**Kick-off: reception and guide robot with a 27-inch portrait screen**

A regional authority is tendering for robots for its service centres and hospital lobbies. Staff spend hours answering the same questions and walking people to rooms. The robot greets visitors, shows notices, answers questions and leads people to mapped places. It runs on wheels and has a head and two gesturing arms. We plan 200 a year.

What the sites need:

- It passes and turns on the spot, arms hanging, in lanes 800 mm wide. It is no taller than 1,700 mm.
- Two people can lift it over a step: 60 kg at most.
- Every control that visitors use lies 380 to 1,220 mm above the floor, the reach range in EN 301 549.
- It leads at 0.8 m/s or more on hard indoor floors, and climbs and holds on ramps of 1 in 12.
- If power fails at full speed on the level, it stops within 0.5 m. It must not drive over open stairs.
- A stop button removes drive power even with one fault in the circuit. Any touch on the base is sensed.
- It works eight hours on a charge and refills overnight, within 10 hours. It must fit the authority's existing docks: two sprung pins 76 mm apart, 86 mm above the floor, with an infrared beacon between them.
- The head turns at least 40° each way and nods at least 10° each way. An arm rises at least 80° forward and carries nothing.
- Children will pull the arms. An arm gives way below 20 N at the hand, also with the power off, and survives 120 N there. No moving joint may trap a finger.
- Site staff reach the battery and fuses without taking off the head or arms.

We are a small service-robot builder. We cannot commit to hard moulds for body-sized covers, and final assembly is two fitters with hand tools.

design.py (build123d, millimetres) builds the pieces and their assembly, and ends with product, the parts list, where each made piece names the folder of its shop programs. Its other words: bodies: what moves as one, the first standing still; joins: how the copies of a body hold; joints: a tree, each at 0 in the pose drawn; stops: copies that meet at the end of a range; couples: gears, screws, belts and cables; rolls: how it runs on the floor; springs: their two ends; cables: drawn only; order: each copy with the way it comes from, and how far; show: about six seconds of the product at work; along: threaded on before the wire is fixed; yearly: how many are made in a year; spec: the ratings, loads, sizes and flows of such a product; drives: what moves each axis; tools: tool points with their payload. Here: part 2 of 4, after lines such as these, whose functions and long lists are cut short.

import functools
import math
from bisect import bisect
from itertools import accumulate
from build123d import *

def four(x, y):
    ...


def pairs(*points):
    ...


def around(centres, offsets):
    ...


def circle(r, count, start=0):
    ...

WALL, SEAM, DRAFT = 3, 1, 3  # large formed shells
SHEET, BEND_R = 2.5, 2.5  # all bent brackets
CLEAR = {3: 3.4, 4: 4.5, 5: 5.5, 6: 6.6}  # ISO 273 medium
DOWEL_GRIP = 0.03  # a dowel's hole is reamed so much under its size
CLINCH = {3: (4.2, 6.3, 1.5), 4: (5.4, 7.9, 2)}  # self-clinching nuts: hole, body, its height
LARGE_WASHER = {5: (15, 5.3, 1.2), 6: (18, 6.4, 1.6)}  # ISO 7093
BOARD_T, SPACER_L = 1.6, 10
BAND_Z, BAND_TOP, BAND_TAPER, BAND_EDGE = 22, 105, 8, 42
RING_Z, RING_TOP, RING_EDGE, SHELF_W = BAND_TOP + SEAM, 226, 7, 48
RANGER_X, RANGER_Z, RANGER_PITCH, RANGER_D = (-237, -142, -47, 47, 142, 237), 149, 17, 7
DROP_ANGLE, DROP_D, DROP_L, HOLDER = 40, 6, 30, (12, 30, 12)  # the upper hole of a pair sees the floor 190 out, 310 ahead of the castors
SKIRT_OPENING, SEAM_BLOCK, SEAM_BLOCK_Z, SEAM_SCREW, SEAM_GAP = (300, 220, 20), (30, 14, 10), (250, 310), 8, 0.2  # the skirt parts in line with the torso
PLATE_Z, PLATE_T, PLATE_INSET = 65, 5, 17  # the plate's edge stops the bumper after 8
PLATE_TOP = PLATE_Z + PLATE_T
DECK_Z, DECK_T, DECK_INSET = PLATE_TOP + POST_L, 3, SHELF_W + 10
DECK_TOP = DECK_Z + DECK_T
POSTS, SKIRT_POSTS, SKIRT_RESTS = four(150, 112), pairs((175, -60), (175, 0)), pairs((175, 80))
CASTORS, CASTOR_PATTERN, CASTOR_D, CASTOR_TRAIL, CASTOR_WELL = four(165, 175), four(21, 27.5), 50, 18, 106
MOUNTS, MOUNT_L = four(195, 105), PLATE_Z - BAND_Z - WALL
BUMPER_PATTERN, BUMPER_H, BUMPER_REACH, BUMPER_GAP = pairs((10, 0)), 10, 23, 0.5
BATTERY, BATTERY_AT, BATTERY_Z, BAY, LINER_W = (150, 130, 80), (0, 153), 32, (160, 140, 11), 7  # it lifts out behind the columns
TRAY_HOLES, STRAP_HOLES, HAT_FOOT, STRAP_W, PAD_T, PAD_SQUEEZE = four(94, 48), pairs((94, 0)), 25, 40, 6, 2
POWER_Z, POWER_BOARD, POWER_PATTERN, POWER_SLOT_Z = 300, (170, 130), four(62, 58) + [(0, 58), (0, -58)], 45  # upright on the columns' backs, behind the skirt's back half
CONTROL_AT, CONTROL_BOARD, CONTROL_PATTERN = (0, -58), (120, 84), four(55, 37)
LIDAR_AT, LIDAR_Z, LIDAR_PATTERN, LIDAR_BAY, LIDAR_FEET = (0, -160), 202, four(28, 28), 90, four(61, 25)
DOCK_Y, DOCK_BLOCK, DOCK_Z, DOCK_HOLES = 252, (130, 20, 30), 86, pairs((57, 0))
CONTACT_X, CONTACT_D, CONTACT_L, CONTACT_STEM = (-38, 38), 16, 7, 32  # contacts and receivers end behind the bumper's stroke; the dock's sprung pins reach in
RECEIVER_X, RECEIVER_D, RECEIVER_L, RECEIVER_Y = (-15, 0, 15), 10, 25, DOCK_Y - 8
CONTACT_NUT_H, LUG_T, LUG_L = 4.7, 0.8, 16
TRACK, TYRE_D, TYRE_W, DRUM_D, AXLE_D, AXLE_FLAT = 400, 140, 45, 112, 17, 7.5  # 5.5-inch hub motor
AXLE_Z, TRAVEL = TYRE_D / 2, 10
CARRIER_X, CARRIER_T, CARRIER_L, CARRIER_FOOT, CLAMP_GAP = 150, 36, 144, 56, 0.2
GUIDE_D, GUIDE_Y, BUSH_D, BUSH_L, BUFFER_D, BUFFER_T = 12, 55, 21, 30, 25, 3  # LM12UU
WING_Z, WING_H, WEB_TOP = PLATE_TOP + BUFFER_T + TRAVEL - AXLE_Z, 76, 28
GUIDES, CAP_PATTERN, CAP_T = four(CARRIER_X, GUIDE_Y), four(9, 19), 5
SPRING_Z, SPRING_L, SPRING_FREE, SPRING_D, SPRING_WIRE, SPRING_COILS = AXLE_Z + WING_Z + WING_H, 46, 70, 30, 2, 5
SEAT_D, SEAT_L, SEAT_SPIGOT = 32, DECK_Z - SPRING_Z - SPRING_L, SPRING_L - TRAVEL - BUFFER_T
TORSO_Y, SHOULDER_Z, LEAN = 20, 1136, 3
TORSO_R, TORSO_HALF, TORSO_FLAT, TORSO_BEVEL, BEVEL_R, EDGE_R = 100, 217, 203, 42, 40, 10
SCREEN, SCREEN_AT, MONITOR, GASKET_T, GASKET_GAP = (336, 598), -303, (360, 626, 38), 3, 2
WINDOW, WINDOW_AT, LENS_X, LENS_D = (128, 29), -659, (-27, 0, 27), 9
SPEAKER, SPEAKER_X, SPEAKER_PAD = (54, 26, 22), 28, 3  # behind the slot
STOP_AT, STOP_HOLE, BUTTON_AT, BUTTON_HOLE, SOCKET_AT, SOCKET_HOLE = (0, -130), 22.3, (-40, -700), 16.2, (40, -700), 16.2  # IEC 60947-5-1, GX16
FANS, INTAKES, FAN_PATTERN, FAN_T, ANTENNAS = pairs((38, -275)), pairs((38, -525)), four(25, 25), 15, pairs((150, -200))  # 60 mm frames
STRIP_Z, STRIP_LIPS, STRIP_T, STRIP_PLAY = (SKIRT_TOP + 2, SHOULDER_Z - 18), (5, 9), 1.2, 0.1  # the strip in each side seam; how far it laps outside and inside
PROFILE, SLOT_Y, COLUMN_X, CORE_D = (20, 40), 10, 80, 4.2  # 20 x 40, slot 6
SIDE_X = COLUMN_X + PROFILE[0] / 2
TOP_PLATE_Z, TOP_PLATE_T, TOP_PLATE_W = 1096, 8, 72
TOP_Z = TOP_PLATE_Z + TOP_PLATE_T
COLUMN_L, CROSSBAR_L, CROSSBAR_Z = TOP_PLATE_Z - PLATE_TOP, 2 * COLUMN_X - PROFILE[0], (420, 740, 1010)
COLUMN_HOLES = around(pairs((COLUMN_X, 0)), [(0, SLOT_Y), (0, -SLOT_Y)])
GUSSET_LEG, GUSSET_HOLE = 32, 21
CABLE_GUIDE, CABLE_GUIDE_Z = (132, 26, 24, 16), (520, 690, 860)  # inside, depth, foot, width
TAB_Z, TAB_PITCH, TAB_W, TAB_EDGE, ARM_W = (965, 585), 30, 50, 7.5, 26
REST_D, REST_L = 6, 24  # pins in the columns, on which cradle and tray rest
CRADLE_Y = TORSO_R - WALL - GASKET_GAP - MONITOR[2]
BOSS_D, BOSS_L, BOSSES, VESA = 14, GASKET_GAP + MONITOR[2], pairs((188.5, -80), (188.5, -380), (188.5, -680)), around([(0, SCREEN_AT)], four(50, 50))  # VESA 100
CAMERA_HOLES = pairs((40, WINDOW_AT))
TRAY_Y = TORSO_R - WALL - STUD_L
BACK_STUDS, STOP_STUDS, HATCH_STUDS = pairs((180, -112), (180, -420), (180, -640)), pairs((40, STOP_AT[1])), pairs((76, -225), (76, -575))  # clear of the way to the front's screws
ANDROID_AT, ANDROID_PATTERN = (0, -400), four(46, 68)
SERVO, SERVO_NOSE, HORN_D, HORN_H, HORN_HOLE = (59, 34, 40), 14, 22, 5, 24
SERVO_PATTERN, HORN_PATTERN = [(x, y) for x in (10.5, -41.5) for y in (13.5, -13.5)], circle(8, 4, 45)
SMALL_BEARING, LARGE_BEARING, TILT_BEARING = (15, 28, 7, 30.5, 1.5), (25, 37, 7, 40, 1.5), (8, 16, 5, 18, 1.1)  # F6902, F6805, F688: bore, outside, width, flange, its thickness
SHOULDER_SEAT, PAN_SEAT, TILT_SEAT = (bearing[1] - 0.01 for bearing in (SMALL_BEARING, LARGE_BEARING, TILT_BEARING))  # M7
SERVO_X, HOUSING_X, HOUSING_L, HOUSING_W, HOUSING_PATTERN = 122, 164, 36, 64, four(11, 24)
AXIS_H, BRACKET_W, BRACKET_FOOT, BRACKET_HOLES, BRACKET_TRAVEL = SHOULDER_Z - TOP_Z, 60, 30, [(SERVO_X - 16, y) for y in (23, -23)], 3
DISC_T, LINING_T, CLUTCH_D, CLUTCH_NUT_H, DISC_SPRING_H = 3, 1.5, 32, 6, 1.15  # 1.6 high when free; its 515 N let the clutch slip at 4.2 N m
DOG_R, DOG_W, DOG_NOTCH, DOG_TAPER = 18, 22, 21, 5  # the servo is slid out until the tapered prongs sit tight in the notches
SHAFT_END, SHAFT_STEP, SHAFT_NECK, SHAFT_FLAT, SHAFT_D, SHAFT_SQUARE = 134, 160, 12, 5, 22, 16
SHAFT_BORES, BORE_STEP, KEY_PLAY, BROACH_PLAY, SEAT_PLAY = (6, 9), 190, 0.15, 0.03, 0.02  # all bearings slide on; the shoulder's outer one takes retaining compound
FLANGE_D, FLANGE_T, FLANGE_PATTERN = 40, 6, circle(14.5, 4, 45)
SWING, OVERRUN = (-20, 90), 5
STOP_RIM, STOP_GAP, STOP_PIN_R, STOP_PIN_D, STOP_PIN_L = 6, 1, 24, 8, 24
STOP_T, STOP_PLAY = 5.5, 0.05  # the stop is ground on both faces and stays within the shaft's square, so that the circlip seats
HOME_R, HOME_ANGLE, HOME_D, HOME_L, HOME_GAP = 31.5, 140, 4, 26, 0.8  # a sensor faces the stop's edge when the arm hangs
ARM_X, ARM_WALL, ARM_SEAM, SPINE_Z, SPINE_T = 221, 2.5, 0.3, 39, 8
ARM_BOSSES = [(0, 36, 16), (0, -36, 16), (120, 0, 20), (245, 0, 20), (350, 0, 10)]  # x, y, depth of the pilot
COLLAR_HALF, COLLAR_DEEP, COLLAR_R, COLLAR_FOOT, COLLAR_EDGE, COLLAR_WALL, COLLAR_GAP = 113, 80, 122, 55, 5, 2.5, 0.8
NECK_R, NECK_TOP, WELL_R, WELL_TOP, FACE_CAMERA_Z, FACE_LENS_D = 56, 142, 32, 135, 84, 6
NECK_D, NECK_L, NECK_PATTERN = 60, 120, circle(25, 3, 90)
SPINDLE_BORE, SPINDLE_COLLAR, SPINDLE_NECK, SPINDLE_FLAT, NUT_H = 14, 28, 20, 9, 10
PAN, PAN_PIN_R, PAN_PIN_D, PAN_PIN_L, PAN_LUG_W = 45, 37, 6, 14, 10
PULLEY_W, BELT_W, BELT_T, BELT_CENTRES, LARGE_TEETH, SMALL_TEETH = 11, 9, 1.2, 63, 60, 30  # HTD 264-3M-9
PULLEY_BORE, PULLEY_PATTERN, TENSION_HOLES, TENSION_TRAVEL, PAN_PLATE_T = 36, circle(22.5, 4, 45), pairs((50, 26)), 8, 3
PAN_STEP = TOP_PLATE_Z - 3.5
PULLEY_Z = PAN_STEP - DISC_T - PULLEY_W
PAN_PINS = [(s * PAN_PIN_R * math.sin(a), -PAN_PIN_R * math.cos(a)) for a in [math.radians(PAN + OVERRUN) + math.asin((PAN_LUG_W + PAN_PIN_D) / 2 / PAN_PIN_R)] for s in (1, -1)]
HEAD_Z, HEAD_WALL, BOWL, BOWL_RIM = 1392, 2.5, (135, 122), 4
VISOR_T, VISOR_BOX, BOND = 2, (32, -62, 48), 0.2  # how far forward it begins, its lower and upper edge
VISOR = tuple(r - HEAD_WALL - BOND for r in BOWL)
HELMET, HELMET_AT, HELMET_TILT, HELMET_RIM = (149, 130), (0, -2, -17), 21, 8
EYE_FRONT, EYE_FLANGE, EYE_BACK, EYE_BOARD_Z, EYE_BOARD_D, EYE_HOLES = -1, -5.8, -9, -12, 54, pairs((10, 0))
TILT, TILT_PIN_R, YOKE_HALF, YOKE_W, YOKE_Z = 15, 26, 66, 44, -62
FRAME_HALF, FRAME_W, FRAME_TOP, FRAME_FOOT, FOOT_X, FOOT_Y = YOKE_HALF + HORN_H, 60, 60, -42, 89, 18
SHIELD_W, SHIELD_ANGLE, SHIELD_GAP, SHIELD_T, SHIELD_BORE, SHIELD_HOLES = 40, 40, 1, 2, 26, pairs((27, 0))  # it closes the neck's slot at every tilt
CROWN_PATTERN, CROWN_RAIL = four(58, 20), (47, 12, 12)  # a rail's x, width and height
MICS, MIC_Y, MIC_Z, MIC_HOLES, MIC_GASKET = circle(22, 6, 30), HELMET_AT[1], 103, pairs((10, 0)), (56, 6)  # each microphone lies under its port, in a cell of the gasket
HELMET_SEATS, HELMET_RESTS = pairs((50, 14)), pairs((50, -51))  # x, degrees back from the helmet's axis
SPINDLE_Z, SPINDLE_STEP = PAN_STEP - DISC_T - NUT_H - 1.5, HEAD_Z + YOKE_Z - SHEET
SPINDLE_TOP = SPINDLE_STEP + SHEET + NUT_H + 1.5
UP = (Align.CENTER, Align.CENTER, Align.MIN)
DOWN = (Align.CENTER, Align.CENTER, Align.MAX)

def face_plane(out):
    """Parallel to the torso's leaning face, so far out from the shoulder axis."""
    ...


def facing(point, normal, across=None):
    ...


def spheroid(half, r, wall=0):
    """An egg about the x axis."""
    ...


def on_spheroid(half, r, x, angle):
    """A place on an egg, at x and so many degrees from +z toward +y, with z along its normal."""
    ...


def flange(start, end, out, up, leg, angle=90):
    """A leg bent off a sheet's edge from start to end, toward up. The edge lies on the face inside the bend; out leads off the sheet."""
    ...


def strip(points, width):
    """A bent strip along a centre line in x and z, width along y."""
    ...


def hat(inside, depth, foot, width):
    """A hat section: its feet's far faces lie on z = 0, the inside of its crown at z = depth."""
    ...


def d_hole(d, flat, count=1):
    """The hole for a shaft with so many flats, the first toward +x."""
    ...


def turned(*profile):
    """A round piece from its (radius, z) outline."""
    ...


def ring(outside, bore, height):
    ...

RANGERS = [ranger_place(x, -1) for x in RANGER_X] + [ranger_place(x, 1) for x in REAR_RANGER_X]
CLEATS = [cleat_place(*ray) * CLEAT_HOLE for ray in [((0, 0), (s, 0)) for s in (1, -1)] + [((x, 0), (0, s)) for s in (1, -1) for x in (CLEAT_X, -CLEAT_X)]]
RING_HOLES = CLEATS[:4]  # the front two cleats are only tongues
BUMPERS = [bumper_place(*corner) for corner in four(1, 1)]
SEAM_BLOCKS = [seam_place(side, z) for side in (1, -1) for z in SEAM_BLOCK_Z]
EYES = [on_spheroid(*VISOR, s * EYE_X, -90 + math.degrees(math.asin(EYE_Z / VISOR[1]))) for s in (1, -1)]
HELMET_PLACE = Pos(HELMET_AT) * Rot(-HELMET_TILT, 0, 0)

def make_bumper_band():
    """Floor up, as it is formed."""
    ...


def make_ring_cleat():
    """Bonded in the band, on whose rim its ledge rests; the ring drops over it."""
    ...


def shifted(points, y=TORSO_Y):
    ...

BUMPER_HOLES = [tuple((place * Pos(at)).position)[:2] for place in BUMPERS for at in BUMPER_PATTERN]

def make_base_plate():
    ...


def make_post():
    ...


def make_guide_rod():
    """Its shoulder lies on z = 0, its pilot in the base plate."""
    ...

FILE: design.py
def make_wheel_carrier():
    """Its origin lies on the axle; the cap presses the axle's flat up into the slot. Each tower holds two ball bushings."""
    floor, gap = CLAMP_GAP - AXLE_FLAT, 2 * GUIDE_Y - CARRIER_L / 2
    outline = [(CARRIER_FOOT / 2, floor), (CARRIER_FOOT / 2, WING_Z), (CARRIER_L / 2, WING_Z), (CARRIER_L / 2, WING_Z + WING_H), (gap, WING_Z + WING_H), (gap, WEB_TOP)]
    with BuildPart() as p:
        with BuildSketch(Plane.YZ) as s:
            Polygon(*outline, *[(-y, z) for y, z in outline[::-1]], align=None)
            fillet([v for v in s.vertices() if 0 < v.Y < WING_H and abs(v.X) < GUIDE_Y], 8)
            fillet([v for v in s.vertices() if abs(v.X) > GUIDE_Y or not 0 < v.Y < WING_H], 2)
            with Locations((0, -(AXLE_D + 0.2) / 2)):
                SlotCenterToCenter(AXLE_D, AXLE_D + 0.2, rotation=90, mode=Mode.SUBTRACT)
        extrude(amount=CARRIER_T / 2, both=True)
        with Locations((0, GUIDE_Y), (0, -GUIDE_Y)):
            Hole(BUSH_D / 2)
        with Locations(Plane.XY.offset(floor)), Locations(CAP_PATTERN):
            Hole(3, 14)
            Hole(2.5, 18)
    return p.part


def make_axle_cap():
    with BuildPart() as p:
        with BuildSketch():
            RectangleRounded(CARRIER_T, CARRIER_FOOT, 4)
            with Locations(CAP_PATTERN):
                Circle(CLEAR[6] / 2, mode=Mode.SUBTRACT)
        extrude(amount=CAP_T)
    return p.part


def make_wheel_spring():
    return ring(SPRING_D, SPRING_D - 2 * SPRING_WIRE, SPRING_L)


def make_spring_seat():
    bore, spigot = GUIDE_D / 2 + 0.15, BUFFER_D / 2
    return turned((bore, -SEAT_SPIGOT), (spigot - 0.5, -SEAT_SPIGOT), (spigot, 0.5 - SEAT_SPIGOT), (spigot, 0), (SEAT_D / 2, 0), (SEAT_D / 2, SEAT_L), (bore, SEAT_L))


def make_buffer():
    return ring(BUFFER_D, GUIDE_D + 0.2, BUFFER_T)


def make_battery_tray():
    """Its length lies along x; it hangs under the base plate."""
    blank = hat(BATTERY[0] + 2 * BEND_R, BATTERY_Z - PLATE_Z, HAT_FOOT, BATTERY[1])
    with BuildPart() as p:
        add(blank)
        with Locations(TRAY_HOLES + STRAP_HOLES):
            Hole(CLEAR[5] / 2)
    return p.part


def make_battery_strap():
    blank = hat(BATTERY[0] + 2 * BEND_R, BATTERY_Z + BATTERY[2] + PAD_T - PAD_SQUEEZE - PLATE_TOP, HAT_FOOT, STRAP_W)
    with BuildPart() as p:
        add(blank)
        with Locations(STRAP_HOLES):
            Hole(CLEAR[5] / 2)
    return p.part


def make_battery_pad():
    with BuildPart() as p:
        with BuildSketch():
            RectangleRounded(BATTERY[0] - 20, STRAP_W - 2, 3)
        extrude(amount=-PAD_T)
    return p.part


def make_battery_liner():
    """Foam, bonded on the edge of the plate's window: it takes up the pack's tolerance and keeps it off the steel."""
    with BuildPart() as p:
        with BuildSketch():
            RectangleRounded(*BAY)
            RectangleRounded(BAY[0] - 2 * LINER_W, BAY[1] - 2 * LINER_W, BAY[2] - LINER_W, mode=Mode.SUBTRACT)
        extrude(amount=PAD_T)
    return p.part


def make_lidar_bracket():
    blank = hat(LIDAR_BAY, LIDAR_Z - DECK_Z, HAT_FOOT, 72)
    with BuildPart() as p:
        add(blank)
        for points, d in ((LIDAR_FEET, CLEAR[4]), (LIDAR_PATTERN, CLEAR[3])):
            with Locations(points):
                Hole(d / 2)
    return p.part


def make_contact_block():
    with BuildPart() as p:
        Box(*DOCK_BLOCK, align=UP)
        with Locations(DOCK_HOLES):
            Hole(CLEAR[4] / 2)
        for places, d in ((CONTACT_X, CLEAR[5]), (RECEIVER_X, RECEIVER_D + 0.1)):
            with Locations(Plane.XZ), Locations([(x, DOCK_Z - PLATE_TOP) for x in places]):
                Hole(d / 2)
    return p.part


def make_charging_contact():
    r = CONTACT_D / 2
    return turned((0, -CONTACT_STEM), (2, -CONTACT_STEM), (2.5, 0.5 - CONTACT_STEM), (2.5, 0), (r, 0), (r, CONTACT_L - 1), (r - 1, CONTACT_L), (0, CONTACT_L))


def board(size, holes):
    with BuildPart() as p:
        with BuildSketch():
            RectangleRounded(*size, 3)
            with Locations(holes):
                Circle(1.6, mode=Mode.SUBTRACT)
        extrude(amount=BOARD_T)
    return p.part


def make_power_board():
    return board(POWER_BOARD, POWER_PATTERN)


def make_controller_board():
    return board(CONTROL_BOARD, CONTROL_PATTERN)


def make_eye_board():
    with BuildPart() as p:
        with BuildSketch():
            Circle(EYE_BOARD_D / 2)
            with Locations(EYE_HOLES):
                Circle(1.2, mode=Mode.SUBTRACT)
        extrude(amount=BOARD_T)
    return p.part


# ---- Frame
def profile_section():
    """20 x 40 aluminium profile with six slots of 6."""
    half = [(3.1, 1), (3.1, -1.8), (5.5, -1.8), (5.5, -3.4), (2.7, -6.2)]
    slots = [Pos(x, y) * Rot(0, 0, turn) for y, end in ((SLOT_Y, 0), (-SLOT_Y, 180)) for x, y, turn in ((PROFILE[0] / 2, y, -90), (-PROFILE[0] / 2, y, 90), (0, 2 * y, end))]
    void = [(8, 2.7), (6.6, 2.7), (2.7, 6.4)]
    with BuildSketch() as s:
        RectangleRounded(*PROFILE, 1.5)
        with Locations(slots):
            Polygon(*[(-x, y) for x, y in half], *half[::-1], align=None, mode=Mode.SUBTRACT)
        Polygon(*void, *[(-x, y) for x, y in void[::-1]], *[(-x, -y) for x, y in void], *[(x, -y) for x, y in void[::-1]], align=None, mode=Mode.SUBTRACT)
        with GridLocations(0, 2 * SLOT_Y, 1, 2):
            Circle(CORE_D / 2, mode=Mode.SUBTRACT)
    return s.sketch


CORE_THREAD = 17


def profile_bar(length, *cross_holes):
    section = profile_section()
    with BuildPart() as p:
        extrude(section, amount=length)
        with Locations((0, 0, 0), (0, 0, length)), GridLocations(0, 2 * SLOT_Y, 1, 2):
            Hole(2.5, CORE_THREAD)
        for points, d in cross_holes:
            with Locations(Plane.YZ), Locations(points):
                Hole(d / 2, PROFILE[0])
    return p.part


CROSS_HOLES = [(y, z - PLATE_TOP) for z in CROSSBAR_Z for y in (SLOT_Y, -SLOT_Y)]
REST_HOLES = [(y, TAB_Z[0] - (TAB_W + REST_D) / 2 / math.cos(math.radians(LEAN)) - PLATE_TOP) for y in (SLOT_Y, -SLOT_Y)]


def make_column():
    return profile_bar(COLUMN_L, (CROSS_HOLES, CLEAR[5]), (REST_HOLES, REST_D - DOWEL_GRIP))


def make_crossbar():
    return profile_bar(CROSSBAR_L)


def make_gusset():
    blank = strip([(GUSSET_LEG, SHEET / 2), (SHEET / 2, SHEET / 2), (SHEET / 2, GUSSET_LEG)], PROFILE[1])
    with BuildPart() as p:
        add(blank)
        with Locations(Pos(GUSSET_HOLE, 0, 0), Pos(0, 0, GUSSET_HOLE) * Rot(0, 90, 0)), GridLocations(0, 2 * SLOT_Y, 1, 2):
            Hole(CLEAR[5] / 2, 2 * SHEET)
    return p.part


def make_cable_guide():
    """It bridges the columns' backs, and the harness is tied to it."""
    blank = hat(*CABLE_GUIDE)
    with BuildPart() as p:
        add(blank)
        with Locations(pairs((COLUMN_X, 0))):
            Hole(CLEAR[5] / 2)
    return p.part


TAB_HOLES = [z + s * TAB_PITCH / 2 for z in TAB_Z for s in (1, -1)]


def carrier_sheet(out, arms, holes, windows):
    """A web parallel to the torso's face, its outer side on z = 0, with flat arms for the shell and four tabs bent back onto the columns."""
    on_web = lambda z: face_plane(out).to_local_coords(Vector(0, -SLOT_Y, z - SHOULDER_Z))
    low, high, root = min(y for _, y in arms) - ARM_W / 2, max(y for _, y in arms) + ARM_W / 2, SIDE_X - BEND_R
    tabs = [flange((s * root, at.Y - TAB_W / 2, -SHEET), (s * root, at.Y + TAB_W / 2, -SHEET), (s, 0, 0), (0, 0, -1), -at.Z + TAB_EDGE - SHEET - BEND_R) for at in map(on_web, TAB_Z) for s in (1, -1)]
    with BuildPart() as p:
        with BuildSketch():
            with Locations((0, (low + high) / 2)):
                Rectangle(2 * root, high - low)
            for x, y in arms[::2]:
                with Locations((0, y)):
                    RectangleRounded(2 * x + BOSS_D + 2, ARM_W, 5)
            for y, width, length in windows:
                with Locations((0, y)):
                    RectangleRounded(width, length, 12, mode=Mode.SUBTRACT)
            for points, d in [(arms, CLEAR[4]), *holes]:
                with Locations(points):
                    Circle(d / 2, mode=Mode.SUBTRACT)
        extrude(amount=-SHEET)
        add(tabs)
        with Locations(Plane.YZ), Locations([(at.Y, at.Z) for at in map(on_web, TAB_HOLES)]):
            Hole(CLEAR[5] / 2)
    return p.part


def make_screen_cradle():
    return carrier_sheet(CRADLE_Y, BOSSES, [(VESA, CLEAR[4]), (CAMERA_HOLES, CLEAR[3])], [(-160, 120, 130), (SCREEN_AT, 64, 64), (-500, 120, 220), (WINDOW_AT, 40, 26)])


def make_electronics_tray():
    return carrier_sheet(TRAY_Y, BACK_STUDS, [(STOP_STUDS + HATCH_STUDS, CLEAR[4]), ([STOP_AT], 26), (around([ANDROID_AT], ANDROID_PATTERN), CLINCH[3][0])], [(-230, 110, 130), (-560, 110, 130)])


HOUSING_HOLES = around(pairs((HOUSING_X + HOUSING_L / 2, 0)), HOUSING_PATTERN)


def make_shoulder_plate():
    clear = [(COLUMN_HOLES, CLEAR[5]), (HOUSING_HOLES + NECK_PATTERN, CLEAR[4])]
    tapped = [(TENSION_HOLES, 5), (pairs(*BRACKET_HOLES), 4)]
    with BuildPart() as p:
        with BuildSketch():
            RectangleRounded(2 * (HOUSING_X + HOUSING_L), TOP_PLATE_W, 4)
            Circle(LARGE_BEARING[3] / 2 + 0.2, mode=Mode.SUBTRACT)
            for points, d in clear + tapped + [(PAN_PINS, PAN_PIN_D - DOWEL_GRIP)]:
                with Locations(points):
                    Circle(d / 2, mode=Mode.SUBTRACT)
        extrude(amount=TOP_PLATE_T)
    return p.part


def make_pan_servo_plate():
    """It hangs under the shoulder plate, about the neck's axis; its slots tension the belt."""
    (x, y), leg, bar = TENSION_HOLES[0], 20, SERVO[1] + 6
    with BuildPart() as p:
        with BuildSketch() as s:
            with Locations((0, BELT_CENTRES)):
                Rectangle(2 * x + leg, bar)
            with Locations(pairs((x, y - 14))):
                Rectangle(leg, BELT_CENTRES - y + 14, align=(Align.CENTER, Align.MIN))
            fillet(s.vertices(), 4)
            with Locations(TENSION_HOLES):
                SlotCenterToCenter(TENSION_TRAVEL, CLEAR[5], rotation=90, mode=Mode.SUBTRACT)
            with Locations((0, BELT_CENTRES)):
                Circle(HORN_HOLE / 2, mode=Mode.SUBTRACT)
                with Locations(SERVO_PATTERN):
                    Circle(CLEAR[3] / 2, mode=Mode.SUBTRACT)
        extrude(amount=-PAN_PLATE_T)
    return p.part


# ---- Shoulders: z runs outward along the axis, x down the hanging arm
HOME_HOLES = [circle(HOME_R, 1, s * HOME_ANGLE)[0] for s in (1, -1)]  # for the left and the right side


def make_shoulder_housing():
    with BuildPart() as p:
        with BuildSketch() as s:
            with Locations(((AXIS_H - HOUSING_W / 2) / 2, 0)):
                Rectangle(AXIS_H + HOUSING_W / 2, HOUSING_W)
            fillet(s.vertices().group_by(Axis.X)[0], 16)
            Circle(SHOULDER_SEAT / 2, mode=Mode.SUBTRACT)
        extrude(amount=HOUSING_L)
        chamfer(p.edges().filter_by(GeomType.CIRCLE).filter_by(lambda e: abs(e.radius - SHOULDER_SEAT / 2) < 0.01), 0.3)
        with Locations((-STOP_PIN_R, 0)):
            Hole((STOP_PIN_D - DOWEL_GRIP) / 2)
        with Locations(HOME_HOLES):
            Hole(HOME_D / 2 + 0.05)
        with Locations(Plane.YZ.offset(AXIS_H)), Locations([(y, HOUSING_L / 2 + z) for z, y in HOUSING_PATTERN]):
            Hole(2, 10)
            Hole(1.65, 13)
    return p.part


def make_servo_bracket():
    """Its origin lies on the axis, at the servo's face."""
    blank = strip([(AXIS_H - SHEET / 2, -BRACKET_FOOT), (AXIS_H - SHEET / 2, SHEET / 2), (SERVO_NOSE - SERVO[0] - 3, SHEET / 2)], BRACKET_W)
    with BuildPart() as p:
        add(blank)
        Hole(HORN_HOLE / 2)
        with Locations(SERVO_PATTERN):
            Hole(CLEAR[3] / 2)
        with BuildSketch(Plane.YZ.offset(AXIS_H)):
            with Locations([(y, x - SERVO_X) for x, y in BRACKET_HOLES]):
                SlotCenterToCenter(BRACKET_TRAVEL, CLEAR[4], rotation=90)
        extrude(amount=-SHEET, mode=Mode.SUBTRACT)
    return p.part


CLIP_X, COLLAR_X, FLANGE_X = HOUSING_X - SMALL_BEARING[4], HOUSING_X + HOUSING_L + SMALL_BEARING[4], ARM_X + SPINE_Z
STOP_X, CLUTCH_X = COLLAR_X + STOP_GAP, SHAFT_STEP - 2 * DISC_T - LINING_T
PRESSURE_X, SQUARE_END = CLUTCH_X - LINING_T - DISC_T, STOP_X + STOP_T + STOP_PLAY
SHAFT_THREAD = PRESSURE_X - SHAFT_END + 1
SHAFT_SEAT = SMALL_BEARING[0] - SEAT_PLAY


def make_shoulder_shaft():
    neck, seat, r, flange_r = SHAFT_NECK / 2, SHAFT_SEAT / 2, SHAFT_D / 2, FLANGE_D / 2
    small, large = (d / 2 for d in SHAFT_BORES)
    blank = turned((small, BORE_STEP - 0.36 * (large - small)), (small, SHAFT_END), (neck - 0.7, SHAFT_END), (neck, SHAFT_END + 0.7), (neck, SHAFT_STEP), (seat - 0.3, SHAFT_STEP), (seat, SHAFT_STEP + 0.6),
                   (seat, CLIP_X - 1.1), (7.15, CLIP_X - 1.1), (7.15, CLIP_X), (seat, CLIP_X),  # DIN 471 groove
                   (seat, STOP_X), (r, STOP_X),
                   (r, FLANGE_X - FLANGE_T), (flange_r - 0.5, FLANGE_X - FLANGE_T), (flange_r, FLANGE_X - FLANGE_T + 0.5), (flange_r, FLANGE_X),
                   (large, FLANGE_X), (large, BORE_STEP))
    with BuildPart() as p:
        add(blank)
        for z, flat, count in ((SHAFT_STEP, SHAFT_FLAT, 2), (SQUARE_END, SHAFT_SQUARE / 2, 4)):
            with Locations((0, 0, z)), PolarLocations(flat + r, count):
                Box(SHAFT_D, SHAFT_D, z, align=DOWN, mode=Mode.SUBTRACT)
        with Locations(Plane.XY.offset(FLANGE_X)), Locations(FLANGE_PATTERN):
            Hole(2, FLANGE_T + 1)
    return p.part


def make_shoulder_stop():
    """It sits on the shaft's square, and the housing's pin runs in its slot; the right one is turned over."""
    hole = d_hole(SHAFT_D, SHAFT_SQUARE / 2, 4)
    arc = CenterArc((0, 0), STOP_PIN_R, 180 + SWING[0] - OVERRUN, SWING[1] - SWING[0] + 2 * OVERRUN)
    with BuildPart() as p:
        with BuildSketch() as s:
            Circle(SHAFT_D / 2 + STOP_RIM + 1)
            SlotArc(arc, STOP_PIN_D + 2 * STOP_RIM + 1)
            fillet([v for v in s.vertices() if abs(Vector(v).length - SHAFT_D / 2 - STOP_RIM - 1) < 0.01 and abs(v.Y) > 1], 3)
            SlotArc(arc, STOP_PIN_D + 0.8, mode=Mode.SUBTRACT)
            add(hole, mode=Mode.SUBTRACT)
        extrude(amount=STOP_T)
    return p.part


def make_stop_spacer():
    """It keeps the stop off the bearing's outer ring."""
    return ring(SMALL_BEARING[0] + 4, SMALL_BEARING[0] + 0.1, STOP_GAP)


PRESSURE_HOLE = (2 * (SHAFT_FLAT + BROACH_PLAY), SHAFT_NECK + 0.2, 0.5)


def make_pressure_plate():
    """Its hole is broached to the neck's flats."""
    with BuildPart() as p:
        with BuildSketch():
            Circle(CLUTCH_D / 2)
            RectangleRounded(*PRESSURE_HOLE, mode=Mode.SUBTRACT)
        extrude(amount=DISC_T)
    return p.part


def make_clutch_disc():
    with BuildPart() as p:
        with BuildSketch():
            Circle(DOG_R + 8)
            Circle(SHAFT_NECK / 2 + KEY_PLAY, mode=Mode.SUBTRACT)
            with PolarLocations(DOG_R - 0.5 + 5, 2, 90):
                Rectangle(10, DOG_NOTCH, mode=Mode.SUBTRACT)
        extrude(amount=DISC_T)
    return p.part


def make_clutch_dog():
    """A fork on the servo's horn: its prongs reach past the nuts into the clutch disc's notches."""
    x, seat = DOG_R + SHEET / 2, CLUTCH_X - SERVO_X - HORN_H
    tip, flank = seat + DISC_T + 1, lambda z: DOG_NOTCH / 2 - (z - seat) * math.tan(math.radians(DOG_TAPER))
    blank = Rot(0, 0, 90) * strip([(-x, tip), (-x, SHEET / 2), (x, SHEET / 2), (x, tip)], DOG_W)
    with BuildPart() as p:
        add(blank)
        with BuildSketch(Plane.XZ):
            Polygon((-flank(0), 0), (flank(0), 0), (flank(tip), tip), (-flank(tip), tip), align=None)
        extrude(amount=2 * DOG_R, both=True, mode=Mode.INTERSECT)
        with Locations(HORN_PATTERN):
            Hole(CLEAR[3] / 2)
    return p.part


def make_arm_spine():
    tip = ARM_BOSSES[-1][0]
    with BuildPart() as p:
        with BuildSketch() as s:
            SlotOverall(2 * ARM_BOSSES[0][1] + 18, FLANGE_D + 4, rotation=90)
            Polygon((0, -20), (tip + 8, -7), (tip + 8, 7), (0, 20), align=None)
            fillet([v for v in s.vertices() if v.X > 1 and abs(v.Y) < 21], 3)
            for points, d in ((FLANGE_PATTERN, CLEAR[4]), ([at[:2] for at in ARM_BOSSES], CLEAR[3])):
                with Locations(points):
                    Circle(d / 2, mode=Mode.SUBTRACT)
        extrude(amount=SPINE_T)
    return p.part


# ---- Neck and head
def make_neck_housing():
    with BuildPart() as p:
        Cylinder(NECK_D / 2, NECK_L, align=UP)
        Hole(PAN_SEAT / 2)
        chamfer(p.edges().filter_by(GeomType.CIRCLE), 0.4)
        with Locations((0, 0, 0), (0, 0, NECK_L)), Locations(NECK_PATTERN):
            Hole(2, 11)
            Hole(1.65, 14)
    return p.part


PAN_CLIP_Z, PAN_COLLAR_Z = TOP_Z - LARGE_BEARING[4], TOP_Z + NECK_L + LARGE_BEARING[4]
SPINDLE_THREAD, SPINDLE_SEAT = NUT_H + 2.5, LARGE_BEARING[0] - SEAT_PLAY


def make_neck_spindle():
    neck, seat, bore, collar = SPINDLE_NECK / 2, SPINDLE_SEAT / 2, SPINDLE_BORE / 2, SPINDLE_COLLAR / 2
    blank = turned((bore + 1, SPINDLE_Z), (neck - 0.7, SPINDLE_Z), (neck, SPINDLE_Z + 0.7), (neck, PAN_STEP), (seat - 0.4, PAN_STEP), (seat, PAN_STEP + 0.8),
                   (seat, PAN_CLIP_Z - 1.3), (11.95, PAN_CLIP_Z - 1.3), (11.95, PAN_CLIP_Z), (seat, PAN_CLIP_Z),  # DIN 471 groove
                   (seat, PAN_COLLAR_Z), (collar, PAN_COLLAR_Z), (collar, PAN_COLLAR_Z + 6), (seat, PAN_COLLAR_Z + 9), (seat, SPINDLE_STEP), (neck, SPINDLE_STEP),
                   (neck, SPINDLE_TOP - 0.7), (neck - 0.7, SPINDLE_TOP), (bore + 1, SPINDLE_TOP), (bore, SPINDLE_TOP - 1.7), (bore, SPINDLE_Z + 1.7))
    with BuildPart() as p:
        add(blank)
        for z, align in ((PAN_STEP, DOWN), (SPINDLE_STEP, UP)):
            with Locations((SPINDLE_FLAT + neck, 0, z)):
                Box(SPINDLE_NECK, SPINDLE_NECK, 40, align=align, mode=Mode.SUBTRACT)
    return p.part


def make_pan_stop():
    """The spindle's nut clamps it; it carries the large pulley, and is its upper flange."""
    hole = d_hole(SPINDLE_NECK, SPINDLE_FLAT)
    with BuildPart() as p:
        with BuildSketch():
            Circle(tip_radius(LARGE_TEETH) + 2)
            RectangleRounded(PAN_LUG_W, PAN_PIN_R + 3.5, 1, align=(Align.CENTER, Align.MAX))
            add(hole, mode=Mode.SUBTRACT)
            with Locations(PULLEY_PATTERN):
                Circle(1.5, mode=Mode.SUBTRACT)
        extrude(amount=DISC_T)
    return p.part


def tip_radius(teeth):
    return round(teeth * 3 / math.pi / 2 - 0.38, 2)  # HTD 3M


def toothed(teeth):
    with BuildSketch() as s:
        Circle(tip_radius(teeth))
        with PolarLocations(tip_radius(teeth) - 0.3, teeth):
            Circle(0.95, mode=Mode.SUBTRACT)
        fillet(s.vertices(), 0.3)
    return s.sketch


def make_pan_pulley():
    teeth = toothed(LARGE_TEETH)
    with BuildPart() as p:
        extrude(teeth, amount=PULLEY_W)
        Cylinder(tip_radius(LARGE_TEETH) + 2, 1, align=UP)
        Hole(PULLEY_BORE / 2)
        with Locations(PULLEY_PATTERN):
            Hole(CLEAR[3] / 2)
    return p.part


PINION_L = TOP_PLATE_Z - HORN_H - PULLEY_Z


def make_servo_pulley():
    teeth = toothed(SMALL_TEETH)
    with BuildPart() as p:
        extrude(teeth, amount=PULLEY_W)
        with Locations((0, 0, 0), (0, 0, PULLEY_W)):
            Cylinder(tip_radius(SMALL_TEETH) + 2, 1, align=UP)
        Cylinder(HORN_D / 2 + 1, PINION_L, align=UP)
        with Locations(HORN_PATTERN):
            Hole(CLEAR[3] / 2)
    return p.part


def make_yoke():
    """Its origin lies on the tilt axis."""
    x, z, hole = YOKE_HALF + SHEET / 2, YOKE_Z - SHEET / 2, Pos(0, 0, YOKE_Z) * d_hole(SPINDLE_NECK, SPINDLE_FLAT)
    blank = strip([(-x, SERVO_NOSE + 4), (-x, z), (x, z), (x, SERVO_NOSE + 4)], YOKE_W)
    with BuildPart() as p:
        add(blank)
        extrude(hole, amount=-SHEET, mode=Mode.SUBTRACT)
        with Locations(SHIELD_HOLES):
            Hole(1.5)
        for side, points, d in ((1, [(0, 0)], HORN_HOLE), (1, SERVO_PATTERN, CLEAR[3]), (-1, [(0, 0)], TILT_SEAT), (-1, [(-TILT_PIN_R, 0)], CLEAR[5])):
            with Locations(facing((side * x, 0, 0), (1, 0, 0), (0, 0, 1))), Locations(points):
                Hole(d / 2, SHEET)
    return p.part


def make_neck_shield():
    """It hangs under the yoke, about the tilt axis, and lies close behind the bowl's slot, so that no finger gets in."""
    outer, room = (spheroid(*BOWL, HEAD_WALL + SHIELD_GAP + t) for t in (0, SHIELD_T))
    reach = BOWL[1] * math.tan(math.radians(SHIELD_ANGLE))
    with BuildPart() as p:
        with BuildSketch(Plane.YZ):
            Polygon((0, 0), (-reach, -BOWL[1]), (reach, -BOWL[1]), align=None)
        extrude(amount=SHIELD_W / 2, both=True)
        add(room, mode=Mode.SUBTRACT)
        with BuildSketch(Plane.XY.offset(YOKE_Z - SHEET)):
            RectangleRounded(2 * SHIELD_HOLES[0][0] + 10, SHIELD_W - 4, 8)
            with Locations(SHIELD_HOLES):
                Circle(CLEAR[3] / 2, mode=Mode.SUBTRACT)
        extrude(amount=-WALL)
        with Locations((0, 0, YOKE_Z - SHEET)):
            Cylinder(SHIELD_BORE / 2 + HEAD_WALL, BOWL[1], align=DOWN)
        add(outer, mode=Mode.INTERSECT)
        Hole(SHIELD_BORE / 2)
    return p.part

def make_head_frame():
    blank = Pos(0, 0, FRAME_FOOT) * hat(2 * FRAME_HALF, FRAME_TOP - FRAME_FOOT, FOOT_X + 7 - FRAME_HALF, FRAME_W)
    cheek = lambda side: Plane((side * (FRAME_HALF + SHEET / 2), 0, 0), z_dir=(1, 0, 0), x_dir=(0, 0, 1))
    with BuildPart() as p:
        add(blank)
        for points, d in (([(0, 0)], 46), (CROWN_PATTERN, CLINCH[3][0]), (four(FOOT_X, FOOT_Y), CLEAR[3])):
            with Locations(points):
                Hole(d / 2)
        for side, points, d in ((1, HORN_PATTERN, CLEAR[3]), (-1, [(0, 0)], CLEAR[4])):
            with Locations(cheek(side)), Locations(points):
                Hole(d / 2, SHEET)
        with BuildSketch(cheek(-1)):  # the stop screw's head runs in this slot
            SlotArc(CenterArc((0, 0), TILT_PIN_R, 180 - TILT - 1, 2 * TILT + 2, mode=Mode.PRIVATE), 9.3)
        extrude(amount=SHEET, both=True, mode=Mode.SUBTRACT)
    return p.part


TILT_PIN_D, TILT_PIN_L = TILT_BEARING[0] - SEAT_PLAY, HORN_H + TILT_BEARING[4]


def make_tilt_pin():
    r = TILT_PIN_D / 2
    return turned((2, 0), (r - 0.3, 0), (r, 0.3), (r, TILT_PIN_L), (r + 1.25, TILT_PIN_L), (r + 1.25, TILT_PIN_L + 3), (2, TILT_PIN_L + 3))


def make_bowl_block():
    """Bonded in the bowl; it stands about the head's origin."""
    room = spheroid(*VISOR)
    with BuildPart() as p:
        with BuildSketch(Plane.XY.offset(FRAME_FOOT)):
            with Locations((FOOT_X, 0)):
                Rectangle(3, 2 * FOOT_Y)
                with GridLocations(0, 2 * FOOT_Y, 1, 2):
                    Circle(5)
        extrude(amount=-BOWL[1])
        with BuildSketch(Plane.XY.offset(FRAME_FOOT - 34)):
            with Locations((FOOT_X, 0)):
                SlotOverall(2 * FOOT_Y + 16, 16, rotation=90)
        extrude(amount=-BOWL[1])
        add(room, mode=Mode.INTERSECT)
        with Locations(Plane.XY.offset(FRAME_FOOT)), Locations((FOOT_X, FOOT_Y), (FOOT_X, -FOOT_Y)):
            Hole(2, 8)
    return p.part


CROWN_Z = FRAME_TOP + SHEET
LEG_TIPS = [HELMET_PLACE * on_spheroid(*HELMET, *at) * Pos(0, 0, -HEAD_WALL - BOND) for at in HELMET_SEATS + HELMET_RESTS]


def make_crown_carrier():
    """It carries the microphone ring, and the helmet on four short legs at the ends of two rails."""
    x, width, height = CROWN_RAIL
    with BuildPart() as p:
        with Locations(LEG_TIPS):
            Cylinder(5.5, 40, align=DOWN)
        split(bisect_by=Plane.XY.offset(CROWN_Z + 1))
        with BuildSketch(Plane.XY.offset(CROWN_Z)):
            with Locations(pairs((x, 3))):
                RectangleRounded(width + 2, 124, 4)
        extrude(amount=height)
        with BuildSketch(Plane.XY.offset(CROWN_Z)):
            RectangleRounded(128, FRAME_W - 4, 6)
            with Locations((0, 12)):
                RectangleRounded(24, 14, 5, mode=Mode.SUBTRACT)
            with Locations(CROWN_PATTERN):
                Circle(CLEAR[3] / 2, mode=Mode.SUBTRACT)
        extrude(amount=WALL)
        with Locations(LEG_TIPS[:2]):
            Hole(2, 8)
        with Locations(Plane.XY.offset(MIC_Z)), Locations(shifted(MIC_HOLES, MIC_Y)):
            Cylinder(4, MIC_Z - CROWN_Z - 1, align=DOWN)
            Hole(2, 8)
    return p.part


def make_microphone_gasket():
    """Closed-cell foam on the microphone ring; the helmet squeezes it by about a third round each port."""
    outside, thickness = MIC_GASKET
    with BuildPart() as p:
        with BuildSketch():
            Circle(outside / 2)
            for points, d in ((MICS, 5.6), (MIC_HOLES, 7)):
                with Locations(points):
                    Circle(d / 2, mode=Mode.SUBTRACT)
        extrude(amount=thickness)
    return p.part


# ---- Standard parts
def cap_screw(d, length):  # ISO 4762
    head, key = {3: (5.5, 2.5), 4: (7, 3), 5: (8.5, 4), 6: (10, 5)}[d]
    return screw(d, length, key, (head / 2, 0), (head / 2, 0.9 * d), (head / 2 - 0.09 * d, d))


def button_screw(d, length):  # ISO 7380
    head, key = {3: (5.7, 2), 4: (7.6, 2.5), 5: (9.5, 3), 6: (10.5, 4)}[d]
    return screw(d, length, key, (head / 2, 0), (head / 2, 0.08 * d), (head * 0.45, 0.22 * d), (key * 0.62, 0.55 * d))


def tapping_screw(d, length):  # ISO 7049
    return turned((0, -length), (0.1 * d, -length), (d / 2, 0.8 * d - length), (d / 2, 0), (0.95 * d, 0), (0.95 * d, 0.48 * d), (0.62 * d, 0.83 * d), (0, 0.83 * d))


@functools.cache
def screw(d, length, key, *head):
    top = head[-1][1]
    blank = turned((0, -length), (0.39 * d, -length), (d / 2, 0.11 * d - length), (d / 2, 0), *head, (0, top))
    with BuildPart() as p:
        add(blank)
        with BuildSketch(Plane.XY.offset(top)):
            RegularPolygon(key / 2, 6, major_radius=False)
        extrude(amount=-0.55 * top, mode=Mode.SUBTRACT)
    return p.part


def hex_nut(d, flats, height):
    with BuildPart() as p:
        with BuildSketch():
            RegularPolygon(flats / 2, 6, major_radius=False)
            Circle(d / 2, mode=Mode.SUBTRACT)
        extrude(amount=height)
    return p.part


def lock_nut(d):  # ISO 10511
    flats, hexagon, height = {4: (7, 3.2, 5), 5: (8, 4.7, 6.2)}[d]
    nut, collar = hex_nut(d, flats, hexagon), turned((d / 2, hexagon), (0.47 * flats, hexagon), (0.4 * flats, height), (d / 2, height))
    with BuildPart() as p:
        add([nut, collar])
    return p.part


def clinch_nut(d):
    hole, outside, height = CLINCH[d]
    return turned((d / 2, -0.9), (hole / 2, -0.9), (hole / 2, 0), (outside / 2, 0), (outside / 2, height), (d / 2, height))


def dowel(d, length):  # ISO 2338, ISO 8734
    return turned((0, 0), (0.4 * d, 0), (d / 2, 0.1 * d), (d / 2, length - 0.1 * d), (0.4 * d, length), (0, length))


def make_cable_lug():
    with BuildPart() as p:
        with BuildSketch():
            Circle(5)
            Rectangle(4, LUG_L - 6, align=(Align.CENTER, Align.MIN))
            Circle(2.65, mode=Mode.SUBTRACT)
        extrude(amount=LUG_T)
        with Locations((0, LUG_L - 4, LUG_T / 2)):
            Cylinder(2.3, 8, rotation=(90, 0, 0))
    return p.part


def heat_insert(d, length):
    return turned((d / 2, -length), (d / 2 + 0.5, -length), (d / 2 + 0.5, 0), (d / 2, 0))


def circlip(groove, outside, thickness):  # DIN 471
    with BuildPart() as p:
        with BuildSketch():
            Circle(outside / 2)
            Circle(groove / 2, mode=Mode.SUBTRACT)
            Rectangle(outside, 2.5, align=(Align.MIN, Align.CENTER), mode=Mode.SUBTRACT)
        extrude(amount=-thickness)
    return p.part


def bearing_outer(bore, outside, width, flange_d, flange_t):
    """The flange's seating face lies on z = 0, the ring toward -z."""
    inner = bore / 2 + (outside - bore) * 0.17
    return turned((inner, flange_t - width), (outside / 2, flange_t - width), (outside / 2, 0), (flange_d / 2, 0), (flange_d / 2, flange_t), (inner, flange_t))


def bearing_inner(bore, outside, width, flange_d, flange_t):
    outer = bore / 2 + (outside - bore) * 0.17 - 0.04
    return turned((bore / 2, flange_t - width), (outer, flange_t - width), (outer, flange_t), (bore / 2, flange_t))


def make_guide_bush():
    """LM12UU, with its two ring grooves."""
    r, bore = BUSH_D / 2 - 0.01, GUIDE_D / 2 + 0.02
    grooves = [at for z in (3.5, BUSH_L - 4.8) for at in ((r, z), (r - 0.5, z), (r - 0.5, z + 1.3), (r, z + 1.3))]
    return turned((bore, 0), (r - 0.4, 0), (r, 0.4), *grooves, (r, BUSH_L - 0.4), (r - 0.4, BUSH_L), (bore, BUSH_L))


def make_disc_spring():  # DIN 2093 C 25
    return turned((6.1, 0), (12.5, DISC_SPRING_H - 0.7), (12.5, DISC_SPRING_H), (11.9, DISC_SPRING_H), (6.1, 0.7))


def make_slot_nut():
    """z = 0 is the profile's face; the slot runs along y."""
    with BuildPart() as p:
        with BuildSketch(Plane.XZ):
            half = [(2.9, -0.5), (2.9, -1.8), (5.2, -1.8), (5.2, -3.3), (3.3, -5.2)]
            Polygon(*[(-x, z) for x, z in half], *half[::-1], align=None)
        extrude(amount=5, both=True)
        Hole(2.5)
    return p.part


def make_spacer():
    with BuildPart() as p:
        with BuildSketch():
            RegularPolygon(2.75, 6, major_radius=False)
        extrude(amount=SPACER_L)
        Cylinder(1.5, 5, align=DOWN)
        with Locations((0, 0, SPACER_L)):
            Hole(1.5, 7)
    return p.part


def make_rubber_mount():
    with BuildPart() as p:
        Cylinder(10, MOUNT_L, align=UP)
        with Locations((0, 0, 0), (0, 0, MOUNT_L)):
            Hole(3, 9)
    return p.part


# ---- Bought units
def make_hub_stator():
    """Wound stack and spring-applied brake on a hollow axle; z runs outward from the wheel's middle, the flat looks along +x."""
    end = CARRIER_X - CARRIER_T / 2 - TRACK / 2
    with BuildPart() as p:
        with BuildSketch():
            Circle(47)
            with PolarLocations(40, 18):
                Rectangle(16, 3, mode=Mode.SUBTRACT)
        extrude(amount=11, both=True)
        with BuildSketch(Plane.XY.offset(11)):
            Circle(44)
            Circle(24, mode=Mode.SUBTRACT)
        extrude(amount=6.5)
        with Locations((0, 0, end)):
            Cylinder(AXLE_D / 2, TYRE_W / 2 - 3 - end, align=UP)
            Cylinder(4, -end, align=UP, mode=Mode.SUBTRACT)
            with Locations((AXLE_FLAT + AXLE_D / 2, 0, 0)):
                Box(AXLE_D, AXLE_D, CARRIER_T + 2, align=UP, mode=Mode.SUBTRACT)
    return p.part


def make_hub_rotor():
    """Drum with its twenty magnets, two bearings and the screwed end cover."""
    half, axle = TYRE_W / 2, AXLE_D / 2 + 0.03
    drum = turned((axle, -half), (DRUM_D / 2, -half), (DRUM_D / 2, half), (0, half), (0, half - 2.5), (axle, half - 2.5), (axle, 11.5), (20, 11.5), (22, 18), (51, 18), (51, -18), (22, -18), (20, -11.5), (axle, -11.5))
    with BuildPart() as p:
        add(drum)
        with PolarLocations(49.5, 20):
            Box(4, 13, 22)
        with Locations((0, 0, -half)), PolarLocations(51, 6):
            Cylinder(3, 1.5, align=DOWN)
    return p.part


def make_tyre():
    with BuildPart() as p:
        Cylinder(TYRE_D / 2, TYRE_W)
        fillet(p.edges().filter_by(GeomType.CIRCLE), 9)
        Hole(DRUM_D / 2)
    return p.part


def make_castor_plate():
    with BuildPart() as p:
        with BuildSketch():
            RectangleRounded(56, 69, 6)
            with Locations(CASTOR_PATTERN):
                Circle(CLEAR[5] / 2, mode=Mode.SUBTRACT)
        extrude(amount=-2.5)
        Cylinder(5, 10.1, align=DOWN)
        with Locations((0, 0, -10.1)):
            Cylinder(8, 1.5, align=DOWN)
    return p.part


CASTOR_AXLE = (0, CASTOR_TRAIL, CASTOR_D / 2 - PLATE_Z)


def make_castor_fork():
    _, y, z = CASTOR_AXLE
    with BuildPart() as p:
        with BuildSketch(Plane.YZ):
            Polygon((-15, -8), (y - 7, z - 4), (y, z - 8), (y + 8, z - 3), (15, -8), align=None)
        extrude(amount=13.5, both=True)
        Box(22, 100, 100, mode=Mode.SUBTRACT)
        with Locations((0, 0, -2.55)):
            Cylinder(21, 7.5, align=DOWN)
        Hole(5.03)
        with Locations(CASTOR_AXLE):
            Cylinder(4, 30, rotation=(0, 90, 0))
    return p.part


def make_castor_wheel():
    with BuildPart() as p:
        Cylinder(CASTOR_D / 2, 21.8)
        fillet(p.edges().filter_by(GeomType.CIRCLE), 5)
        Hole(4.03)
    return p.part


def make_servo_case():
    """The face that it is screwed on lies on z = 0."""
    with BuildPart() as p:
        with BuildSketch():
            with Locations((SERVO_NOSE - SERVO[0] / 2, 0)):
                RectangleRounded(*SERVO[:2], 3)
        extrude(amount=-SERVO[2])
        Hole(5.03, 10)
        with Locations(SERVO_PATTERN):
            Hole(1.5, 7)
    return p.part


def make_servo_horn():
    blank = turned((0, -9.9), (5, -9.9), (5, 0.1), (HORN_D / 2, 0.1), (HORN_D / 2, HORN_H), (0, HORN_H))
    with BuildPart() as p:
        add(blank)
        with Locations(HORN_PATTERN):
            Hole(1.5)
    return p.part


def make_belt():
    large, small = tip_radius(LARGE_TEETH) + 0.02, tip_radius(SMALL_TEETH) + 0.02
    lean = math.asin((large - small) / BELT_CENTRES)
    with BuildPart() as p:
        with BuildSketch():
            for grow, mode in ((BELT_T, Mode.ADD), (0, Mode.SUBTRACT)):
                a, b = ((r * math.cos(lean), y + r * math.sin(lean)) for r, y in ((large + grow, 0), (small + grow, BELT_CENTRES)))
                with BuildLine():
                    Line(a, b)
                    ThreePointArc(b, (0, BELT_CENTRES + small + grow), (-b[0], b[1]))
                    Line((-b[0], b[1]), (-a[0], a[1]))
                    ThreePointArc((-a[0], a[1]), (0, -large - grow), a)
                make_face(mode=mode)
        extrude(amount=BELT_W)
    return p.part


def casing(size, r, holes=(), d=0, depth=None):
    """A plain housing on z = 0, with holes from below."""
    with BuildPart() as p:
        with BuildSketch():
            RectangleRounded(*size[:2], r)
        extrude(amount=size[2])
        if holes:
            with Locations(holes):
                Hole(d / 2, depth)
    return p.part


def finned_unit(foot, case, holes):
    """Electronics in a finned case on a flange of 3."""
    flange_plate = casing((*foot, 3), 3, holes, CLEAR[4])
    with BuildPart() as p:
        add(flange_plate)
        Box(*case, align=UP)
        with Locations((0, 0, case[2])), GridLocations(10, 0, 11, 1):
            Box(6, case[1], 5, align=DOWN, mode=Mode.SUBTRACT)
    return p.part


def make_lidar():
    foot = casing((77, 77, 20), 12, LIDAR_PATTERN, 3, 7)
    with BuildPart() as p:
        add(foot)
        Cylinder(35, 39, align=UP)
        fillet(p.edges().sort_by(Axis.Z)[-1], 3)
    return p.part


DROP_SUNK = DROP_D / 2 * math.tan(math.radians(DROP_ANGLE + DRAFT))


def make_cliff_sensor():
    """It looks along +z, and stays behind the ring's outside."""
    with BuildPart() as p:
        with Locations((0, 0, -DROP_SUNK)):
            Cylinder(DROP_D / 2, DROP_L, align=DOWN)
    return p.part


def make_bumper_switch():
    case = casing((28, 16, BUMPER_H), 2, BUMPER_PATTERN, CLEAR[3])
    with BuildPart() as p:
        add(case)
        with Locations((0, 2.5 - BUMPER_REACH, BUMPER_H / 2)):
            Box(4, BUMPER_REACH - 9, 4, align=(Align.CENTER, Align.MIN, Align.CENTER))
            Cylinder(2.5, 5)
    return p.part


def make_ranger():
    """z = 0 is the ring's outside."""
    with BuildPart() as p:
        with Locations((0, 0, -WALL - 0.3)):
            Box(12, 12, 12, align=DOWN)
        with Locations((0, 0, -0.3)):
            Cylinder(RANGER_D / 2 - 0.1, 2 * WALL, align=DOWN)
    return p.part


def make_depth_camera():
    case = casing((110, 26, BOSS_L), 5, [(x, 0) for x, _ in CAMERA_HOLES], 3, 7)
    with BuildPart() as p:
        add(case)
        with Locations([(x, 0, BOSS_L) for x in LENS_X]):
            Cylinder(LENS_D / 2, WALL - 0.3, align=UP)
    return p.part


def make_face_camera():
    with BuildPart() as p:
        with Locations((0, 0, -COLLAR_WALL - 0.05)):
            Box(12, 9, 5, align=DOWN)
        Cylinder(FACE_LENS_D / 2, 2 * COLLAR_WALL, align=DOWN)
    return p.part


def make_android_board():
    card = board((102, 146), ANDROID_PATTERN)
    with BuildPart() as p:
        add(card)
        with Locations((0, 0, BOARD_T)):
            Box(44, 44, 3, align=UP)
            with GridLocations(6, 0, 8, 1):
                Box(2, 44, 14, align=UP)
            with Locations((0, -62)), GridLocations(22, 0, 3, 1):
                Box(16, 21, 14, align=UP)
            with Locations((0, 66)), GridLocations(18, 0, 4, 1):
                Box(14, 6, 8, align=UP)
    return p.part


def make_microphone_ring():
    with BuildPart() as p:
        Cylinder(30, BOARD_T, align=UP)
        with Locations(MICS):
            Box(4, 3, 3, align=UP)
        with Locations(MIC_HOLES):
            Hole(1.6)
    return p.part


def make_fan():
    frame = casing((60, 60, FAN_T), 4, FAN_PATTERN, CLEAR[4])
    with BuildPart() as p:
        add(frame)
        Hole(28.5)
        with Locations((0, 0, 1)):
            Cylinder(12, 14, align=UP)
        with Locations((0, 0, 13)):
            Box(58, 3, 2, align=UP)
            Box(3, 58, 2, align=UP)
        with Locations((0, 0, 7)), PolarLocations(19, 7):
            Box(16, 12, 1, rotation=(35, 0, 0))
    return p.part


def make_speaker():
    """A closed box; its cone looks along +z."""
    box = casing(SPEAKER, 3)
    with BuildPart() as p:
        add(box)
        with BuildSketch(Plane.XY.offset(SPEAKER[2])):
            SlotOverall(SPEAKER[0] - 10, SPEAKER[1] - 12)
        extrude(amount=-3, mode=Mode.SUBTRACT)
    return p.part


def make_stop_button():
    return turned((0, -44), (10, -44), (10, -14), (11, -14), (11, 0), (14.5, 0), (14.5, 8), (9, 8), (9, 14), (20, 14), (20, 21), (14, 26), (0, 27))


def panel_part(proud):
    """A 16 mm panel fitting."""
    return turned((0, -26), (7, -26), (7, -12), (8, -12), (8, 0), (9.5, 0), (9.5, proud), (6.5, proud), (6.5, proud - 1), (0, proud - 1))


# ---- Where the copies stand. Of a pair, the first is on the robot's left.
OVER = Rot(180, 0, 0)
SIDES = [Location(), Rot(0, 0, 180)]
MAST = Pos(0, TORSO_Y, 0)
TORSO, HEAD = MAST * Pos(0, 0, SHOULDER_Z), MAST * Pos(0, 0, HEAD_Z)
SHOULDERS = [TORSO * side * Rot(0, 90, 0) for side in SIDES]
WHEELS = [side * Pos(TRACK / 2, 0, AXLE_Z) * Rot(0, 90, 0) for side in SIDES]
CARRIERS = [side * Pos(CARRIER_X, 0, AXLE_Z) for side in SIDES]
FRONT, BACK = (TORSO * side * face_plane(0).location for side in SIDES)
PAN_SERVO = MAST * Pos(0, BELT_CENTRES, TOP_PLATE_Z) * OVER
TILT_SERVO = HEAD * facing((YOKE_HALF, 0, 0), (1, 0, 0), (0, 0, 1))
TILT_IDLER = HEAD * facing((-YOKE_HALF, 0, 0), (1, 0, 0), (0, 0, 1))
SERVOS = [*(s * Pos(0, 0, SERVO_X) for s in SHOULDERS), PAN_SERVO, TILT_SERVO]
EYE_PLACES = [HEAD * eye for eye in EYES]
ORIGIN, HERE = [(0, 0)], [Location()]


def on(points, z, frames=HERE):
    return [frame * Pos(x, y, z) for frame in frames for x, y in points]


def under(points, z, frames=HERE):
    return [place * OVER for place in on(points, z, frames)]


def beside(points, out=0):
    """On the columns' outer faces, at (y, z)."""
    return [MAST * facing((s * (SIDE_X + out), y, z), (s, 0, 0), (0, 1, 0)) for s in (1, -1) for y, z in points]


def both_ends(frames, low, high):
    return [place for frame in frames for place in (frame * Pos(0, 0, low) * OVER, frame * Pos(0, 0, high))]


GUSSET_SLOTS = [(y, DECK_TOP + GUSSET_HOLE) for y in (SLOT_Y, -SLOT_Y)]
CRADLE_SLOTS, TRAY_SLOTS = ([(y, z) for z in TAB_HOLES] for y in (-SLOT_Y, SLOT_Y))
CABLE_GUIDES = [MAST * facing((0, PROFILE[1] / 2, z), (0, 1, 0), (1, 0, 0)) for z in CABLE_GUIDE_Z]
CASTOR_PLACES = on(CASTORS, PLATE_Z)
BUSHES = [place * Pos(0, 0, z) for place in on([(0, GUIDE_Y), (0, -GUIDE_Y)], WING_Z, CARRIERS) for z in (0, WING_H - BUSH_L)]
GUIDE_PLACES = on([(0, GUIDE_Y), (0, -GUIDE_Y)], -AXLE_Z, CARRIERS)
SHOULDER_BEARINGS = both_ends(SHOULDERS, HOUSING_X, HOUSING_X + HOUSING_L)
PAN_BEARINGS = both_ends([MAST], TOP_Z, TOP_Z + NECK_L)
CONTACTS = [facing((x, DOCK_Y + DOCK_BLOCK[1] / 2, DOCK_Z), (0, 1, 0), (1, 0, 0)) for x in CONTACT_X]
LUGS = under(ORIGIN, -DOCK_BLOCK[1] - CONTACT_NUT_H, CONTACTS)
CROSS_SCREWS = [(y, z + PLATE_TOP) for y, z in CROSS_HOLES]
CROSSBAR_TOP = CROSSBAR_Z[-1] + PROFILE[0] / 2
POWER_PLATE = MAST * facing((0, PROFILE[1] / 2, POWER_Z), (0, 1, 0), (-1, 0, 0))
POWER = POWER_PLATE * Pos(0, 0, SHEET + SPACER_L)
BOARD_POSTS = [*on(around([CONTROL_AT], CONTROL_PATTERN), DECK_TOP), *on(around([ANDROID_AT], ANDROID_PATTERN), TRAY_Y, [BACK]), *on(POWER_PATTERN, SHEET, [POWER_PLATE])]
BAY_PLACE, SENSORS = Pos(BATTERY_AT), [Pos(0, 0, RING_Z) * place for place in RANGERS]
SEAM_SLANT = math.tan(math.radians(LEAN)) * math.tan(math.radians(DRAFT))
STRIPS = [MAST * side * Pos(TORSO_HALF + (SHOULDER_Z - STRIP_Z[0]) * SEAM_SLANT, 0, STRIP_Z[0]) * Rot(0, -math.degrees(SEAM_SLANT), 0) for side in SIDES]
HOME_SENSORS = [shoulder * Pos(*at, STOP_X - HOME_GAP - HOME_L) for shoulder, at in zip(SHOULDERS, HOME_HOLES)]
FOOT_HOLES = on([(FOOT_X, FOOT_Y), (FOOT_X, -FOOT_Y)], FRAME_FOOT, [HEAD * side for side in SIDES])
MIC_POSTS = on(shifted(MIC_HOLES, MIC_Y), MIC_Z, [HEAD])


def many(places, piece):
    return [place * piece for place in places]


if __name__ == "__main__":
    assembly = Compound(children=[
        Pos(0, 0, PLATE_Z) * make_base_plate(),  # Base plate-1
        *many(CASTOR_PLACES, make_castor_plate()),  # Castor plate
        *many(CASTOR_PLACES, make_castor_fork()),  # Castor fork
        *many([c * Pos(CASTOR_AXLE) * Rot(0, 90, 0) for c in CASTOR_PLACES], make_castor_wheel()),  # Castor wheel
        *many(under(CASTOR_PATTERN, -2.5, CASTOR_PLACES), button_screw(5, 8)),  # Castor screw
        *many(on(MOUNTS, PLATE_Z - MOUNT_L), make_rubber_mount()),  # Rubber mount
        *many(on(MOUNTS, PLATE_TOP), cap_screw(6, 12)),  # Mount screw
        Pos(0, 0, BAND_TOP) * Rot(0, 180, 0) * make_bumper_band(),  # Bumper band-1
        *many(CLEATS, make_ring_cleat()),  # Ring cleat
        *many(on(ORIGIN, -WALL, RING_HOLES) + on([(SEAM_SCREW, 0)], 0, SEAM_BLOCKS), heat_insert(4, 8)),  # Cover insert
        *many(under(MOUNTS, BAND_Z), ring(*LARGE_WASHER[6])),  # Band washer
        *many(under(MOUNTS, BAND_Z - LARGE_WASHER[6][2]), button_screw(6, 12)),  # Band screw
        *many(on(ORIGIN, PLATE_TOP, BUMPERS), make_bumper_switch()),  # Bumper switch
        *many(on(BUMPER_HOLES, PLATE_TOP + BUMPER_H), cap_screw(3, 16)),  # Switch screw
        *many(on(POSTS, PLATE_TOP) + on(SKIRT_POSTS + SKIRT_RESTS, DECK_TOP), make_post()),  # Post
        *many(on(ORIGIN, PLATE_TOP, GUIDE_PLACES), make_guide_rod()),  # Guide rod
